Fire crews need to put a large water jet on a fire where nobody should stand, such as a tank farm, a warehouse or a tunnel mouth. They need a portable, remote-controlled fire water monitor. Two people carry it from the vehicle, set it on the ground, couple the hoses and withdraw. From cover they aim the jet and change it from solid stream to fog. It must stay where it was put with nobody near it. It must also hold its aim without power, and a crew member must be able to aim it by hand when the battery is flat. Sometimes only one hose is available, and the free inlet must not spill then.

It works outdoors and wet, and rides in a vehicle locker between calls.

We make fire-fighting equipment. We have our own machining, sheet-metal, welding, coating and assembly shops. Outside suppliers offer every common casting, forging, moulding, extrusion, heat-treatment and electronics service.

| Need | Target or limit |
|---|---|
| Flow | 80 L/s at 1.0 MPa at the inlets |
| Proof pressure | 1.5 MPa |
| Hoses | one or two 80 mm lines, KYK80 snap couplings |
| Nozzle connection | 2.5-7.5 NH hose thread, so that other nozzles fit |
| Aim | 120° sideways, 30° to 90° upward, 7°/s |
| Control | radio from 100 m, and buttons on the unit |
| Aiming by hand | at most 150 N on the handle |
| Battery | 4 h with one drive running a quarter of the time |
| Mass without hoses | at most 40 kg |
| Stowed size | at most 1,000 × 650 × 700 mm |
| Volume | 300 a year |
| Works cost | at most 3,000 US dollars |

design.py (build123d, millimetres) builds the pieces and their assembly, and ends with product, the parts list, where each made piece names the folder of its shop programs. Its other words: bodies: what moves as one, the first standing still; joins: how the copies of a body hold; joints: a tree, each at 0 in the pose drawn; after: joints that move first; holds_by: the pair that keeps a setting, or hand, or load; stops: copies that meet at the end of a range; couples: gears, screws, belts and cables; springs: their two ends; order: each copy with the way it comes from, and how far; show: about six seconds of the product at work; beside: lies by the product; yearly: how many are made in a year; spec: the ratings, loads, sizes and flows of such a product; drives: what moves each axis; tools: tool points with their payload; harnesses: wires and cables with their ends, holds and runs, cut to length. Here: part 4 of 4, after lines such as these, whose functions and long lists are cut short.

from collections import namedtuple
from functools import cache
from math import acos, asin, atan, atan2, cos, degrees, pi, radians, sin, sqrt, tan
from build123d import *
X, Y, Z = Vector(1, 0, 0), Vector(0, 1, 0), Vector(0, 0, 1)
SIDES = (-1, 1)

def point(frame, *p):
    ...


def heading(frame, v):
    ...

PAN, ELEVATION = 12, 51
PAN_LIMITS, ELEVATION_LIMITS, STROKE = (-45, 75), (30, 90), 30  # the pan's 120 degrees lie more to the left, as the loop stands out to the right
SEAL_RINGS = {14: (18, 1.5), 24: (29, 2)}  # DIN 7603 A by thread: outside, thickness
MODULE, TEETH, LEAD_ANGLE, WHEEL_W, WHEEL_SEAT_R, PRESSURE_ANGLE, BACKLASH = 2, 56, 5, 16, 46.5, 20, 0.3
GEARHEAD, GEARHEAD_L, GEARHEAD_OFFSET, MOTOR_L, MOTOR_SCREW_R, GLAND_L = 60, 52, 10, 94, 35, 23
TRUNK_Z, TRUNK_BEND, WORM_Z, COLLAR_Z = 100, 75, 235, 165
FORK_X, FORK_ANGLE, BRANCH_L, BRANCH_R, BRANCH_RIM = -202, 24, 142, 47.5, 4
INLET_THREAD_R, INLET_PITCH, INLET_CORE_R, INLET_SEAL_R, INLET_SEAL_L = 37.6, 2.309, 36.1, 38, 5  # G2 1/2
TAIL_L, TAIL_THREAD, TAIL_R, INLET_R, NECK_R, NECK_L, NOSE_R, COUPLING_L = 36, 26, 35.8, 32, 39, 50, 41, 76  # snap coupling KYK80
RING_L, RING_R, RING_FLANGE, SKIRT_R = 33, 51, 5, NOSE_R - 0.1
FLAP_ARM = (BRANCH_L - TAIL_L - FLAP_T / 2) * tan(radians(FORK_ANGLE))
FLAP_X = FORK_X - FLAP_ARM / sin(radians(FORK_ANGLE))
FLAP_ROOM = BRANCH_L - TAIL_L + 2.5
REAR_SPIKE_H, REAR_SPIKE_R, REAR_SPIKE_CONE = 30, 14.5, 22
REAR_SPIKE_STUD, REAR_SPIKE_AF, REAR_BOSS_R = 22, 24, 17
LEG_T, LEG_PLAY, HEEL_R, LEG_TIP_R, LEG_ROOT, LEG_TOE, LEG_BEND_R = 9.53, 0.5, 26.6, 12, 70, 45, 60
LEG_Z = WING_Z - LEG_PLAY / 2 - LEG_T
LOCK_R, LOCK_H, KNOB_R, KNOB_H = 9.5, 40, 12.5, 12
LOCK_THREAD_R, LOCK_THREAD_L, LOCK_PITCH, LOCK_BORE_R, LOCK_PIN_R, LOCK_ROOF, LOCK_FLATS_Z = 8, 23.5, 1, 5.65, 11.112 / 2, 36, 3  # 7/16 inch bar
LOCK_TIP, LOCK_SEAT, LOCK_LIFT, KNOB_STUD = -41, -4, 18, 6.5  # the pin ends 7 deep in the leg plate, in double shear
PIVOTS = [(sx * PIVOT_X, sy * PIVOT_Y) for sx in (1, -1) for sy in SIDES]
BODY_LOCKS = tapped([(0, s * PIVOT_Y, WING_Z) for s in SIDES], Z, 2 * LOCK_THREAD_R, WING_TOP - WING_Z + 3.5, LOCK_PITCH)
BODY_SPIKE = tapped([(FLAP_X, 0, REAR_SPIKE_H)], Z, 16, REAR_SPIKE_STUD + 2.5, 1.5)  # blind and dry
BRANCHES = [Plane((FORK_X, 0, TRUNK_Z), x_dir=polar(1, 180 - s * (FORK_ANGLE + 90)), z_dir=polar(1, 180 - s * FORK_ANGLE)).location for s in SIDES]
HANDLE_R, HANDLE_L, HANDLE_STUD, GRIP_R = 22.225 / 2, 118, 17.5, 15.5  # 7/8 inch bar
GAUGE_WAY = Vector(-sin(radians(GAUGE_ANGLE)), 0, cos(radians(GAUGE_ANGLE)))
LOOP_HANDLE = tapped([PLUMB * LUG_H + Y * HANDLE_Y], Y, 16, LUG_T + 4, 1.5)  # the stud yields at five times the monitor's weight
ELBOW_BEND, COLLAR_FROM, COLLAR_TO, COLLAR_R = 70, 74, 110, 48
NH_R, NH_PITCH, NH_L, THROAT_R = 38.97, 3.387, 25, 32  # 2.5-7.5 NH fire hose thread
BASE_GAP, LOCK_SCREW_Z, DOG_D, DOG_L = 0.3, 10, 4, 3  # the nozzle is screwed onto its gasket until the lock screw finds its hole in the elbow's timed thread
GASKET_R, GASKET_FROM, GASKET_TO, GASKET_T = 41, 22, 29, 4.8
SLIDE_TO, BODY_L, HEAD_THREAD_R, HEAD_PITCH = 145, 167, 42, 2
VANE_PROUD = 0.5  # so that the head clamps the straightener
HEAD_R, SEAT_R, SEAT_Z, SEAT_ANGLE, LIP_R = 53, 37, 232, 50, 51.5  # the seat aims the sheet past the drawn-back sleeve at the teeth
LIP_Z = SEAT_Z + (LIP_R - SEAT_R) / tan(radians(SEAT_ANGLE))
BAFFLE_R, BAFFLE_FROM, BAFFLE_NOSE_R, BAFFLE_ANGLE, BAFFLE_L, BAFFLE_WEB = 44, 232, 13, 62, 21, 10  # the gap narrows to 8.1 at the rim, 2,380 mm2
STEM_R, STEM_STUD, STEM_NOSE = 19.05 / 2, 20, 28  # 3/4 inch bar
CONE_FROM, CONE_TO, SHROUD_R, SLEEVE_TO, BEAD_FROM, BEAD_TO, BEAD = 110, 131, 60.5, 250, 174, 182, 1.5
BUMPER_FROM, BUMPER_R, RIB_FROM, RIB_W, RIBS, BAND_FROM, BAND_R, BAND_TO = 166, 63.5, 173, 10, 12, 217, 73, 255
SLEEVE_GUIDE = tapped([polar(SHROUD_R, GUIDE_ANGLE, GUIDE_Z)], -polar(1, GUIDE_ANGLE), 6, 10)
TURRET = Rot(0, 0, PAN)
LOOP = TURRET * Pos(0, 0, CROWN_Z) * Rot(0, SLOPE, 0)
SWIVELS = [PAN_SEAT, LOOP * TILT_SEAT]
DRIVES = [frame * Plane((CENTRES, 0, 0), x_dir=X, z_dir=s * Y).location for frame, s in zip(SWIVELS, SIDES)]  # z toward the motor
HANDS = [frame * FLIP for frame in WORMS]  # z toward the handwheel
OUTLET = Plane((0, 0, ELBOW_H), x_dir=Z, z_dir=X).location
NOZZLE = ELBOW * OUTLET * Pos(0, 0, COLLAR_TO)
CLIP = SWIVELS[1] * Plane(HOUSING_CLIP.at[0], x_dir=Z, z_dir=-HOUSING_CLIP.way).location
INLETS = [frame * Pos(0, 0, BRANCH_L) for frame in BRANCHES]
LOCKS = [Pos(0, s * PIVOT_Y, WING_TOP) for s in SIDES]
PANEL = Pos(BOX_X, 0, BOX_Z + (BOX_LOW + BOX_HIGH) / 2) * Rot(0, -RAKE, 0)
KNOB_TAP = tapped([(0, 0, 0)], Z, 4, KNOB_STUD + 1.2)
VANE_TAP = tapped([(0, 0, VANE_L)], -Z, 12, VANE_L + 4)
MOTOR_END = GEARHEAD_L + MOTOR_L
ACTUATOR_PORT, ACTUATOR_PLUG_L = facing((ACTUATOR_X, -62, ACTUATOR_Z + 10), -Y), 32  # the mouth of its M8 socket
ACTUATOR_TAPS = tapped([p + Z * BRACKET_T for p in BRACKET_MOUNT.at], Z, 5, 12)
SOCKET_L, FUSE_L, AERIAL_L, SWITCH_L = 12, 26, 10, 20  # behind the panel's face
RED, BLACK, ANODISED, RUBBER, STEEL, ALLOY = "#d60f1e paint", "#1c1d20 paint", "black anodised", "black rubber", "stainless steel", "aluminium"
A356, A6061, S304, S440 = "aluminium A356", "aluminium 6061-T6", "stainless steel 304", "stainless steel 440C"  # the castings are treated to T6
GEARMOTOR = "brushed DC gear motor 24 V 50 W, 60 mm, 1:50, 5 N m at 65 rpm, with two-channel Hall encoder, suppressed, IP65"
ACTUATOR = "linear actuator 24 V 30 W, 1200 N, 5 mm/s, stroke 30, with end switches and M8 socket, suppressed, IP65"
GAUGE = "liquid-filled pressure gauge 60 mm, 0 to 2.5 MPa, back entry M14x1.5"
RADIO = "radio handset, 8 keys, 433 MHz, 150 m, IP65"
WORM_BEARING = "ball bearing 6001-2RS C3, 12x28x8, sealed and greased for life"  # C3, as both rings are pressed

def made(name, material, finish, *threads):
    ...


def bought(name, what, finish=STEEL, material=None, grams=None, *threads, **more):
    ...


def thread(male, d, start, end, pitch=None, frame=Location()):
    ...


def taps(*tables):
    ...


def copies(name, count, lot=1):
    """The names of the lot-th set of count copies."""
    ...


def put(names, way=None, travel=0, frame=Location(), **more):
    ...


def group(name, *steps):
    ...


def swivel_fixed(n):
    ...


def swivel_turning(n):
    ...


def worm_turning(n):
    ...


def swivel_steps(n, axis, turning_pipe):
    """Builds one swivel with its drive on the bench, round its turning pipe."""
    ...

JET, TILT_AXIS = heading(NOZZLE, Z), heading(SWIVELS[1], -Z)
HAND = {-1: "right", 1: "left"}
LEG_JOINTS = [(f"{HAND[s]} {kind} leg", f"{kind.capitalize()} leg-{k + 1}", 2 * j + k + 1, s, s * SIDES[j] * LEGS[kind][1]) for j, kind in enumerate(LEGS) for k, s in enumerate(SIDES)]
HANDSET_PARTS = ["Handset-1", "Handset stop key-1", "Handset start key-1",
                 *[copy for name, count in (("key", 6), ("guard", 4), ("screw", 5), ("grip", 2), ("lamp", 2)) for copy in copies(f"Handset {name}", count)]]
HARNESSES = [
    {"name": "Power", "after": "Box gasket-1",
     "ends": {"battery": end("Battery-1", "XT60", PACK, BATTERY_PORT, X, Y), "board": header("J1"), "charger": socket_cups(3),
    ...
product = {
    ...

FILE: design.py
    "pieces": dict([
        made("Y body", A356, RED, taps(BODY_LOCKS, BODY_SPIKE), *[thread(False, 2 * INLET_THREAD_R, -INLET_SEAL_L, FLAP_ROOM - BRANCH_L, INLET_PITCH, at) for at in INLETS]),
        made("Coupling", A6061, ALLOY, thread(True, 2 * INLET_THREAD_R, -4, -TAIL_THREAD, INLET_PITCH)),
        made("Release ring", A6061, ALLOY),
        made("Flap", A6061, ALLOY),
        made("Flap pin", S304, STEEL),
        made("Flap bush", "acetal (POM)", "white plastic"),
        made("Rear spike", "steel C45", BLACK, thread(True, BODY_SPIKE.d, REAR_SPIKE_H, REAR_SPIKE_H + REAR_SPIKE_STUD, BODY_SPIKE.pitch)),
        made("Front leg", "spring steel", BLACK),
        made("Rear leg", "spring steel", BLACK),
        made("Leg spike", "stainless steel 420", STEEL),
        made("Pivot bush", S304, STEEL),
        made("Leg plate", "structural steel S355", BLACK),
        made("Lock barrel", S304, STEEL, thread(True, 2 * LOCK_THREAD_R, 0, -LOCK_THREAD_L, LOCK_PITCH)),
        made("Lock pin", "stainless steel 420", STEEL, thread(True, 4, LOCK_H, LOCK_H + KNOB_STUD)),
        made("Lock knob", S304, STEEL, taps(KNOB_TAP)),
        made("Lock spring", S304, STEEL),
        made("Swivel housing", A356, RED),
        made("Swivel sleeve", A6061, ANODISED),
        made("Ball plug", A6061, ANODISED),
        made("Worm wheel", "phosphor bronze", "bronze"),
        made("Worm", "stainless steel 420", STEEL),
        made("End cover", A6061, RED),
        made("Motor plate", A6061, RED),
        made("Loop", A356, RED, taps(LOOP_HANDLE)),
        made("Shaft coupling", "steel C45", "brass"),  # yellow passivated zinc
        made("Tilt shaft", "steel C45", "brass"),  # yellow passivated zinc
        made("Shaft block", "acetal (POM)", "black plastic"),
        made("Handle bar", "steel C45", BLACK, thread(True, LOOP_HANDLE.d, 0, -HANDLE_STUD, LOOP_HANDLE.pitch)),
        made("Elbow", A356, RED, thread(True, 2 * NH_R, COLLAR_TO, COLLAR_TO + NH_L, NH_PITCH, OUTLET)),
        made("Nozzle body", A6061, ANODISED, thread(False, 2 * NH_R, 0, GASKET_FROM, NH_PITCH), thread(True, 2 * HEAD_THREAD_R, SLIDE_TO, BODY_L - VANE_PROUD, HEAD_PITCH)),
        made("Pattern sleeve", A6061, ANODISED),
        made("Straightener", A6061, ANODISED, taps(VANE_TAP)),
        made("Nozzle head", A6061, ANODISED, thread(False, 2 * HEAD_THREAD_R, SLIDE_TO, BODY_L, HEAD_PITCH)),
        made("Stem", S304, STEEL, thread(True, 12, BODY_L, BODY_L - STEM_STUD), thread(True, 12, BAFFLE_FROM + BAFFLE_WEB - 4, BAFFLE_FROM + STEM_NOSE)),
        made("Baffle", A6061, ANODISED),
        made("Bumper", "rubber EPDM", RUBBER),
        made("Actuator bracket", A6061, ANODISED),
        made("Actuator pin", S304, STEEL),
        made("Hood", S304, STEEL),
        made("Box frame", S304, STEEL),
        made("Box gasket", "foam", RUBBER),  # closed-cell EPDM sponge
        made("Box floor", "aluminium 5052-H32", ALLOY),
        made("Window", "acrylic", "#4a1418 plastic"),
        made("Battery pad", "foam", RUBBER),
        made("Battery strap", S304, STEEL),
        made("Controller board", "FR4", "green plastic"),
        made("Panel board", "FR4", "black plastic"),
        made("Inner race", S440, STEEL),
        made("Outer race", S440, STEEL),
        bought("Gearmotor", GEARMOTOR, "#222224 paint", "steel", 1200, thread(False, 12, MOTOR_END, MOTOR_END - 8, 1.5, Pos(GEARHEAD_OFFSET, 0))),
        bought("Gearmotor shaft", GEARMOTOR, "steel", "steel", 15),
        bought("Cable gland", "nickel-plated cable gland M12x1.5, IP68", "chrome", "brass", 14, thread(True, 12, 0, -6, 1.5)),
        bought("Actuator", ACTUATOR, ALLOY, "aluminium", 520, taps(ACTUATOR_TAPS), thread(True, 8, 0, -8, 1, ACTUATOR_PORT)),
        bought("Actuator rod", ACTUATOR, STEEL, S304, 90),
        bought("Actuator plug", "M8 cable plug with gland, 3 contacts, 4 A, IP67", "black plastic", "PA6", 7, thread(False, 8, -7, 0, 1)),
        bought("Pan handwheel", "two-spoke handwheel 100 x 12 with self-folding safety handle", "black plastic", "PA6-GF30", 130),
        bought("Tilt handwheel", "dished handwheel 125, bored 7/16 inch, with revolving handle", "black plastic", "bakelite", 230),
        bought("Grip", "ribbed rubber grip for a 7/8 inch bar, 120 long", RUBBER, "rubber", 45),
        bought("Gauge", GAUGE, "chrome", S304, 150, thread(True, 14, 0, -12, 1.5)),
        bought("Gauge dial", GAUGE, "white paint", "aluminium", 8),
        bought("Gauge glass", GAUGE, "clear", "PC", 6),
        bought("Drain valve", "automatic drain valve M24x1.5, shuts at 0.03 MPa", BLACK, "aluminium", 40, thread(True, 24, 0, -14, 1.5)),
        bought("Grease nipple", "grease nipple DIN 71412 A M6", STEEL, S304, 3, thread(True, 6, 0, -6)),
        bought("Conduit clip", "cushioned P-clip 9 mm", STEEL, S304, 5),
        bought("Trunk tie", "double-loop cable tie 4.8 x 400", "white plastic", "PA6", 2, flexible=True),
        bought("Motor tie", "double-loop cable tie 4.8 x 300", "black plastic", "PA6", 1.5, flexible=True),
        bought("Ball", "bearing ball 6 mm, ISO 3290 G20, hardened stainless steel 440C", STEEL, S440, 0.87),  # packed in waterproof grease
        bought("Inner retaining ring", "single-turn spiral retaining ring for a shaft of 88, 85x95x1.2", STEEL, "stainless spring steel 301", 13, flexible=True),
        bought("Outer retaining ring", "single-turn spiral retaining ring for a bore of 108, 101x111x1.2", STEEL, "stainless spring steel 301", 15, flexible=True),
        bought("Bearing inner ring", WORM_BEARING, STEEL, "bearing steel 100Cr6", 6),
        bought("Bearing outer ring", WORM_BEARING, STEEL, "bearing steel 100Cr6", 16),
        bought("Shaft seal", "radial shaft seal 12x22x5 NBR", RUBBER, "rubber NBR", 3),
        bought("Motor seal", "radial shaft seal 16x28x7 NBR", RUBBER, "rubber NBR", 6),
        bought("Housing dowel", "ISO2338 5x40"),
        bought("Spread stop", "ISO2338 8x28"),
        bought("Fold stop", "ISO2338 8x18"),
        bought("Leg spring", "disc spring DIN 2093 C 31.5x16.3x0.8", STEEL, "stainless spring steel 301", 3.6, flexible=True),
        bought("Anchor strap", "two-leg anchor strap with cam buckles, polyester webbing 25 mm x 2 x 5 m, 750 daN", "#d8641c plastic", "fabric", 330),
        bought("Anchor hook", "screw-gate snap hook 10x100, 23 kN", "zinc steel", "steel", 150),
        bought("Wheel key", "parallel key DIN 6885 A 5x5x14", STEEL, S304, 3),
        bought("Coupling pin", "spring pin ISO 8752 3x16", STEEL, "stainless spring steel 301", 0.6),
        bought("Handwheel pin", "spring pin ISO 8752 3x26", STEEL, "stainless spring steel 301", 1),
        bought("Inlet O-ring", "ORING 71.6x2.65", RUBBER, "rubber NBR"),
        bought("Spigot O-ring", "ORING 94x3.55", RUBBER, "rubber NBR"),
        bought("Swivel O-ring", "ORING 81x3.55", RUBBER, "rubber NBR"),
        bought("Pilot O-ring", "ORING 82x3.55", RUBBER, "rubber NBR"),
        bought("Sleeve O-ring", "ORING 82x3.55", RUBBER, "rubber NBR"),
        bought("Head O-ring", "ORING 100x3.55", RUBBER, "rubber NBR"),
        bought("Dirt O-ring", "ORING 114x2.4", RUBBER, "rubber NBR"),
        bought("Socket O-ring", "ORING 16x1", RUBBER, "rubber NBR"),
        bought("Aerial O-ring", "ORING 6.5x1", RUBBER, "rubber NBR"),
        bought("Nozzle gasket", "hose gasket 2.5 inch NH, 81x65x4.8", RUBBER, "rubber EPDM", 10),
        *[bought(f"{name} seal", f"sealing washer DIN 7603 A {d}x{outside}x{t}, aluminium", ALLOY, "aluminium", 0.5) for name, (d, (outside, t)) in zip(("Gauge", "Drain"), SEAL_RINGS.items())],
        bought("Hood screw washer", "bonded sealing washer M3, 7.5x1", STEEL, S304, 0.2),
        bought("Gasket spacer", "spacer sleeve 3.2x5x2", STEEL, S304, 0.2),
        # All screws but the hood's carry a dry locking patch, which also seals those that pass the box's floor
        bought("Pivot screw", "ISO7380 M10x35", RED),
        bought("Riser screw", "ISO4762 M8x45", RED),
        bought("Flange screw", "ISO4762 M8x25", RED),
        bought("Sleeve screw", "ISO4762 M6x20"),
        bought("Pin screw", "ISO4762 M6x25"),
        bought("Pin washer", "large washer ISO 7093 6.4x18x1.6", STEEL, S304, 2.8),
        bought("Stop screw", "ISO4762 M6x10", RED),
        bought("Block screw", "ISO4762 M5x25"),
        bought("Motor screw", "ISO4762 M4x60", BLACK),
        bought("Bracket screw", "ISO4762 M5x45"),
        bought("Actuator screw", "ISO4762 M5x20"),
        bought("Cover screw", "ISO10642 M4x16", RED),
        bought("Floor screw", "ISO10642 M5x16"),
        bought("Spike screw", "ISO7380 M8x20"),
        bought("Flap plug", "ISO4026 M12x16", RED),
        bought("Clip screw", "ISO7380 M5x10"),
        bought("Hood screw", "ISO7380 M3x12"),
        bought("Hood rear screw", "ISO7380 M2.5x8"),
        bought("Strap screw", "ISO7380 M4x6"),
        bought("Board screw", "ISO7380 M3x6"),
        bought("Nozzle lock screw", "dog-point set screw ISO 4028 M6x12", STEEL, S304, 1.8, thread(True, 6, 0, DOG_L - 12)),
        bought("Guide screw", "ISO4026 M6x12"),
        bought("Baffle nut", "ISO7040 M12"),
        bought("Standoff", "STANDOFF M3x12"),
        bought("Button", "metal push button 16 mm, momentary, 36 V 2 A, IP65, solder pins", "chrome", S304, 11, thread(True, 16, 0, -14, 1)),
        bought("Panel nut", "panel nut M16x1", STEEL, "brass", 3, thread(False, 16, 0, 3, 1)),
        bought("Socket", "sealed GX16 panel socket, 5 A, IP67", "chrome", "zinc", 9, thread(True, 16, 0, -SOCKET_L, 1), thread(True, 16, 2, 8, 1)),  # six contacts for pan, eight for tilt and nozzle
        bought("Charge socket", "sealed GX16 panel socket, 3 female contacts, 7 A, IP67", "chrome", "zinc", 9, thread(True, 16, 0, -SOCKET_L, 1)),  # always live, so neither motor plug fits it
        bought("Plug", "sealed GX16 cable plug with gland, 5 A, IP67", "chrome", "zinc", 16, thread(False, 16, 3, 8, 1)),
        bought("Socket cap", "GX16 rubber dust cap with strap", RUBBER, "rubber", 3),
        bought("Fuse holder", "panel fuse holder 5x20 with 8 A slow fuse, IP65", "black plastic", "PA6", 8, thread(True, 12, 0, -10, 1)),
        bought("Fuse nut", "panel nut M12x1", STEEL, "brass", 2, thread(False, 12, 0, 3, 1)),
        bought("Main switch", "snap-in rocker switch KCD4, 16 A, with rubber boot", "black plastic", "PA6", 18),
        bought("Aerial socket", "sealed SMA bulkhead socket with U.FL lead, IP67", "gold", "brass", 4, thread(True, 6.35, -1.5, 12, 0.706)),
        bought("Aerial nut", "SMA nut 1/4-36", "gold", "brass", 0.5, thread(False, 6.35, 0, 2.5, 0.706)),
        bought("Aerial", "rubber whip aerial 433 MHz, SMA plug, 165 long", "black plastic", "ABS", 14),
        bought("Vent", "membrane breather vent M6x0.75, IP68", "black plastic", "PA6", 1, thread(True, 6, 0, -7, 0.75)),
        bought("Battery", "lithium battery pack 7S2P 25.9 V 5.2 Ah with protection board and thermistor", "blue plastic", "PVC", 720),
        bought("Receiver", "potted radio receiver 433 MHz, 5 V 0.2 W, serial output, IP67", "black plastic", "ABS", 25),
        bought("Handset", RADIO, "#e0683a plastic", "PA6-GF30", 220),
        bought("Handset key", RADIO, "black plastic", "PA6", 2),
        bought("Handset stop key", RADIO, "red plastic", "PA6", 2),
        bought("Handset start key", RADIO, "#12a58c plastic", "PA6", 2),
        bought("Handset guard", RADIO, RUBBER, "rubber", 4),
        bought("Handset grip", RADIO, RUBBER, "rubber", 5),
        bought("Handset screw", RADIO, STEEL, S304, 0.2),
        bought("Handset lamp", RADIO, "#b9b4a6 plastic", "PC", 0.1),
    ]),
    "bodies": {
        "base": ["Y body-1"],
        "turret": ["Loop-1", *swivel_turning(1), *swivel_fixed(2), *copies("Flange screw", 4), "Shaft block-1", *copies("Block screw", 2), "Handle bar-1", "Grip-1",
                   "Gauge-1", "Gauge dial-1", "Gauge glass-1", "Gauge seal-1", "Drain valve-1", "Drain seal-1", "Conduit clip-1", "Clip screw-1", "Motor tie-2"],
        "nozzle": ["Elbow-1", *swivel_turning(2), "Nozzle body-1", "Nozzle gasket-1", "Sleeve O-ring-1", "Head O-ring-1", "Straightener-1", "Nozzle head-1", "Stem-1", "Baffle-1", "Baffle nut-1",
                   "Actuator bracket-1", *copies("Bracket screw", 2), "Actuator-1", "Actuator plug-1", *copies("Actuator screw", 2), "Nozzle lock screw-1"],
        "sleeve": ["Pattern sleeve-1", "Bumper-1", "Guide screw-1", "Actuator rod-1", "Actuator pin-1", "Pin washer-1", "Pin screw-1"],
        "pan worm": [*worm_turning(1), "Pan handwheel-1"],
        "tilt worm": [*worm_turning(2), "Shaft coupling-1", "Tilt shaft-1", "Tilt handwheel-1", *copies("Coupling pin", 2)],
        "flap": ["Flap-1"],
        **{f"{HAND[s]} ring": [f"Release ring-{k + 1}"] for k, s in enumerate(SIDES)},
        **{f"{HAND[s]} lock": [f"Lock pin-{k + 1}", f"Lock knob-{k + 1}"] for k, s in enumerate(SIDES)},
        **{name: [copy, f"Leg spike-{n}", f"Spike screw-{n}"] for name, copy, n, s, folded in LEG_JOINTS},
    },
    "joins": [
        *[[f"{name}-{n}", f"Swivel sleeve-{n}", "press"] for name in ("Worm wheel", "Inner race") for n in (1, 2)],
        *[[f"Shaft seal-{n}", f"End cover-{n}", "press"] for n in (1, 2)],
        *[[f"{name}-{n}", f"Swivel housing-{n}", "press"] for name in ("Motor seal", "Housing dowel") for n in (1, 2)],
        *[[name, "Leg plate-1", "press"] for name in copies("Spread stop", 2) + copies("Fold stop", 4)],
        *[[name, f"Worm-{n}", "press"] for n in (1, 2) for name in copies("Bearing inner ring", 2, n)],
        *[[name, f"Swivel housing-{n}", "press"] for n in (1, 2) for name in copies("Bearing outer ring", 2, n)],
        ["Handwheel pin-1", "Worm-1", "press"], ["Handwheel pin-2", "Tilt shaft-1", "press"], ["Coupling pin-1", "Worm-2", "press"], ["Coupling pin-2", "Tilt shaft-1", "press"],
        ["Grip-1", "Handle bar-1", "press"], ["Socket cap-1", "Charge socket-1", "press"],
        ["Box frame-1", "Hood-1", "weld"],  # TIG
        ["Bumper-1", "Pattern sleeve-1", "glue"],  # bonded, since the fog sheet pulls at its teeth
        ["Window-1", "Hood-1", "glue"],  # silicone
        # screwed, and held by thread lock, which also seals the threads of nozzle head and flap plug
        ["Guide screw-1", "Pattern sleeve-1", "glue"], *[[name, "Y body-1", "glue"] for name in ("Rear spike-1", "Flap plug-1", *copies("Coupling", 2))],
        ["Nozzle head-1", "Nozzle body-1", "glue"], ["Stem-1", "Straightener-1", "glue"], ["Handle bar-1", "Loop-1", "glue"],
        *[join for n in (1, 2) for join in ([f"Lock knob-{n}", f"Lock pin-{n}", "glue"], [f"Lock barrel-{n}", "Y body-1", "glue"])],
        ["Main switch-1", "Hood-1", "snap"],
        ["Trunk tie-1", "Y body-1", "tie"], *[[f"Motor tie-{n}", f"Gearmotor-{n}", "tie"] for n in (1, 2)],
        *[[name, "Panel board-1", "solder"] for name in copies("Button", 8)],
        *[[name, "Box floor-1", "press"] for name in copies("Standoff", 4)],
    ],
    "joints": [
        {"name": "pan", "type": "hinge", "on": "base", "moves": "turret", "at": SWIVELS[0].position, "axis": Z, "range": [a - PAN for a in PAN_LIMITS]},
        {"name": "tilt", "type": "hinge", "on": "turret", "moves": "nozzle", "at": SWIVELS[1].position, "axis": TILT_AXIS, "range": [a - ELEVATION for a in ELEVATION_LIMITS]},
        {"name": "pattern", "type": "slide", "on": "nozzle", "moves": "sleeve", "at": point(NOZZLE, 0, 0, CONE_FROM), "axis": JET, "range": [0, STROKE]},
        {"name": "pan worm", "type": "hinge", "on": "base", "moves": "pan worm", "at": DRIVES[0].position, "axis": heading(DRIVES[0], Z)},
        {"name": "tilt worm", "type": "hinge", "on": "turret", "moves": "tilt worm", "at": DRIVES[1].position, "axis": heading(DRIVES[1], Z)},
        {"name": "flap", "type": "hinge", "on": "base", "moves": "flap", "at": [FLAP_X, 0, TRUNK_Z], "axis": Z, "range": [FORK_ANGLE - 90, 90 - FORK_ANGLE], "holds_by": "load"},
        *[{"name": f"{HAND[s]} ring", "type": "slide", "on": "base", "moves": f"{HAND[s]} ring", "at": point(at, 0, 0, NECK_L), "axis": heading(at, -Z), "range": [0, NECK_L - RING_L], "holds_by": "hand"} for s, at in zip(SIDES, INLETS)],
        *[{"name": f"{HAND[s]} lock", "type": "slide", "on": "base", "moves": f"{HAND[s]} lock", "at": at.position, "axis": Z, "range": [0, LOCK_LIFT]} for s, at in zip(SIDES, LOCKS)],
        *[{"name": name, "type": "hinge", "on": "base", "moves": name, "at": [*PIVOTS[n - 1], LEG_Z + LEG_T / 2], "axis": Z, "range": sorted((0, folded)), "after": {f"{HAND[s]} lock": LOCK_LIFT},
           "holds_by": [f"Lock pin-{SIDES.index(s) + 1}", copy]} for name, copy, n, s, folded in LEG_JOINTS],
    ],
    "stops": [
        {"joint": "pattern", "at": 0, "between": ["Pattern sleeve-1", "Nozzle body-1"]},
        {"joint": "pattern", "at": STROKE, "between": ["Pattern sleeve-1", "Nozzle head-1"]},
        *[{"joint": name, "at": at, "between": [copy, stop]} for name, copy, n, s, folded in LEG_JOINTS for at, stop in ((0, f"Spread stop-{SIDES.index(s) + 1}"), (folded, f"Fold stop-{n}"))],
        *[stop for n, s in zip((1, 2), SIDES) for stop in (
            {"joint": "flap", "at": s * (90 - FORK_ANGLE), "between": ["Flap-1", f"Coupling-{n}"]},
            {"joint": f"{HAND[s]} ring", "at": 0, "between": [f"Release ring-{n}", f"Coupling-{n}"]},
            {"joint": f"{HAND[s]} ring", "at": NECK_L - RING_L, "between": [f"Release ring-{n}", "Y body-1"]},
            {"joint": f"{HAND[s]} lock", "at": 0, "between": [f"Lock knob-{n}", f"Lock barrel-{n}"]},
            {"joint": f"{HAND[s]} lock", "at": LOCK_LIFT, "between": [f"Lock pin-{n}", f"Lock barrel-{n}"]})],
    ],
    "couples": [
        {"follows": "pan worm", "drive": "pan", "ratio": TEETH, "between": ["Worm-1", "Worm wheel-1"]},
        {"follows": "tilt worm", "drive": "tilt", "ratio": TEETH, "between": ["Worm-2", "Worm wheel-2"]},
    ],
    "springs": [{"copy": f"Lock spring-{k + 1}", "from": [f"{HAND[s]} lock", point(LOCKS[k], 0, 0, LOCK_SEAT)], "to": ["base", point(LOCKS[k], 0, 0, LOCK_ROOF)]} for k, s in enumerate(SIDES)],
    # 5 N m x 56 x 0.25 through a nearly dry worm, which passes 0.4 when greased; 65 rpm / 56
    # The sleeve asks 900 N of its actuator: 500 at the fog teeth, 240 at two O-rings, and the friction of the pull beside the axis.
    "drives": [
        {"joint": "pan", "by": ["Gearmotor-1", "Gearmotor shaft-1"], "rated": 70, "peak": 100, "speed": 7},
        {"joint": "tilt", "by": ["Gearmotor-2", "Gearmotor shaft-2"], "rated": 70, "peak": 100, "speed": 7},
        {"joint": "pattern", "by": ["Actuator-1", "Actuator rod-1"], "rated": 1200, "peak": 1500, "speed": 5},
    ],
    "tools": [{"on": "Bumper-1", "at": point(NOZZLE, 0, 0, BAND_TO), "payload_kg": 1.5}],  # the water in elbow and nozzle; the jet's reaction stands under loads
    "harnesses": HARNESSES,
    "beside": ["Aerial-1", "Anchor strap-1", "Anchor hook-1", *HANDSET_PARTS],
    "order": [
        put("Y body-1"), put("Flap bush-1", Z, 100),
        put("Flap-1", path=[X * (FORK_X - FLAP_X - FLAP_ARM), heading(BRANCHES[0], Z) * 220]),
        put("Flap pin-1", Z, 100), put("Flap bush-2", Z, 40), put("Flap plug-1", Z, 20), put("Rear spike-1", -Z, 30),
        *[step for n, at in zip((1, 2), INLETS) for step in (
            group(f"inlet {n}", put(f"Coupling-{n}"), put(f"Release ring-{n}", -Z, 100, at), put(f"Inlet O-ring-{n}", -Z, 45, at)), put(f"@inlet {n}", Z, 60, at))],
        swivel_steps(1, "pan", "Loop-1"), put("@pan swivel", Z, 100), put(copies("Riser screw", 4), -Z, 50),
        put("Pan handwheel-1", Z, 25, HANDS[0]), put("Handwheel pin-1", X, 40, HANDS[0]),
        *[step for n, s in zip((1, 2), SIDES) for step in (
            put(f"Lock barrel-{n}", path=[Z * 27, Y * s * 60]), put(f"Lock spring-{n}", -Z, 70), put(f"Lock pin-{n}", -Z, 80), put(f"Lock knob-{n}", path=[Z * 10, Y * s * 60]))],
        put(copies("Pivot bush", 6), -Z, 30),
        *[step for name, copy, n, s, folded in LEG_JOINTS for step in (group(name, put(copy), put(f"Leg spike-{n}", -Z, 20), put(f"Spike screw-{n}", Z, 25)), put(f"@{name}", -Z, 40))],
        group("leg plate", put("Leg plate-1"), put(copies("Spread stop", 2) + copies("Fold stop", 4), Z, 15), put(copies("Leg spring", 4), Z, 25)),
        put("@leg plate", -Z, 40), put(copies("Pivot screw", 6), -Z, 40),
        swivel_steps(2, "tilt", "Elbow-1"), put("@tilt swivel", path=[heading(TURRET, Y) * 16, heading(TURRET, X) * 250]),
        *[put(copies("Flange screw", 4)[k::2], path=[heading(LOOP, -Y) * 28, heading(LOOP, -s * Z) * 60]) for k, s in enumerate(SIDES)],
        put("Shaft coupling-1", Z, 30, HANDS[1]), put("Coupling pin-1", X, 30, HANDS[1]), put("Shaft block-1", Z, 60, LOOP), put(copies("Block screw", 2), Z, 50, LOOP),
        put("Tilt shaft-1", Z, 230, HANDS[1]), put("Coupling pin-2", X, 30, HANDS[1]),
        put("Handle bar-1", -Y, 30, TURRET), put("Grip-1", -Y, 130, TURRET),
        put("Gauge seal-1", GAUGE_WAY, 10, LOOP), put(["Gauge-1", "Gauge dial-1", "Gauge glass-1"], GAUGE_WAY, 30, LOOP), put("Drain seal-1", X, 10, LOOP), put("Drain valve-1", X, 30, LOOP),
        put("Tilt handwheel-1", Z, 40, HANDS[1]), put("Handwheel pin-2", X, 40, HANDS[1]),
        put("Conduit clip-1", Z, 20, CLIP), put("Clip screw-1", Z, 20, CLIP),
        group("nozzle", put("Nozzle body-1"), put("Nozzle gasket-1", -JET, 40), put("Sleeve O-ring-1", JET, 100), put("Pattern sleeve-1", JET, 130),
              group("stem", put("Straightener-1"), put("Stem-1", JET, 30)), put("@stem", JET, 120),
              group("head", put("Nozzle head-1"), put("Head O-ring-1", JET, 35)), put("@head", JET, 120), put("Baffle-1", JET, 50), put("Baffle nut-1", JET, 35),
              put("Guide screw-1", -SLEEVE_GUIDE.way, 20, NOZZLE), put("Bumper-1", JET, 100),
              put("Actuator bracket-1", X, 30, NOZZLE), put(copies("Bracket screw", 2), X, 50, NOZZLE), put("Actuator pin-1", X, 30, NOZZLE), put(["Actuator-1", "Actuator rod-1"], X, 40, NOZZLE),
              put(copies("Actuator screw", 2), -JET, 60), put("Pin washer-1", X, 30, NOZZLE), put("Pin screw-1", X, 30, NOZZLE)),
        put("@nozzle", JET, 60), put("Nozzle lock screw-1", X, 20, NOZZLE),
        group("box floor", put("Box floor-1"), put(copies("Standoff", 4), -Z, 20), put("Vent-1", -Z, 15)), put("@box floor", Z, 30), put(copies("Floor screw", 3), Z, 30),
        put("Controller board-1", Z, 30), put("Receiver-1", Z, 30), put(copies("Board screw", 6), Z, 30),
        put("Battery pad-1", Z, 40), put("Battery-1", Z, 40), put("Battery strap-1", Z, 80), put(copies("Strap screw", 2), Z, 80), put("Box gasket-1", Z, 90), put(copies("Gasket spacer", 4), Z, 20),

        group("hood", put("Hood-1"), put("Box frame-1", -Z, 20), put("Window-1", -Z, 130), put(copies("Button", 8), Z, 30, PANEL), put(copies("Panel nut", 8), path=[heading(PANEL, -Z) * 25, -Z * 100]),
              group("aerial socket", put("Aerial socket-1"), put("Aerial O-ring-1", Z, 20, PANEL)),
              put("@aerial socket", path=[heading(PANEL, -Z) * 20, -Z * 120]), put("Aerial nut-1", Z, 20, PANEL), put("Panel board-1", -Z, 120, PANEL),
              *[step for n, name in enumerate([*copies("Socket", 2), "Charge socket-1"], 1) for step in (group(f"socket {n}", put(name), put(f"Socket O-ring-{n}", -X, 20)), put(f"@socket {n}", X, 20))],
              put(copies("Panel nut", 11)[8:], path=[-X * 20, Y * 10, -Z * 70]),
              put("Fuse holder-1", X, 35), put("Fuse nut-1", path=[-X * 35, -Z * 50]), put("Main switch-1", -Y, 30), put("Socket cap-1", X, 20)),
        put("@hood", Z, 90), put(copies("Hood screw washer", 4), -Z, 5), put(copies("Hood screw", 4), -Z, 15), put(copies("Hood rear screw", 2), -X, 15),
        put(copies("Plug", 2), X, 12), put("Actuator plug-1", -Y, 15, NOZZLE), put(["Trunk tie-1", *copies("Motor tie", 2)], in_place="tied"),
        put(HANDSET_PARTS, Z, 30), put(["Aerial-1", "Anchor strap-1", "Anchor hook-1"], Z, 30),
    ],
    "show": [
        {"move": {"pattern": STROKE, "tilt": -18}, "seconds": 1.5},
        {"move": {"pan": -48}, "seconds": 1.5},
        {"move": {"pan": 35, "tilt": 25}, "seconds": 2},
        {"move": {"pan": 0, "tilt": 0, "pattern": 0}, "seconds": 1.5},
    ],
    "spec": {
        "grams": 30000,
        "volts": 24, "run_hours": 4, "use": "outdoor, wet",
        # the narrowest passage is the ring gap at the baffle; the hose's valve or the pump shuts the water off
        "flows": [{"of": "water", "bar": 10, "in": point(at, 0, 0, COUPLING_L - 5), "out": point(NOZZLE, (BAFFLE_R + HEAD_R) / 2, 0, LIP_Z + 4), "bore": 6} for at in INLETS],
        # A low jet slides the monitor with 3.1 kN. The strap is hooked into the leg plate's eye and made fast in a V along both ends of the pan range: 3.6 kN in a leg at most.
        "loads": [{"on": "Nozzle body-1", "newtons": 3600, "way": -JET, "at": NOZZLE.position}, {"on": "Pattern sleeve-1", "newtons": 500, "way": JET, "at": point(NOZZLE, 0, 0, SLEEVE_TO)},
                  *[{"in": name, "bar": 15} for name in ("Y body-1", "Loop-1", "Elbow-1", "Nozzle body-1")]],
    },
}
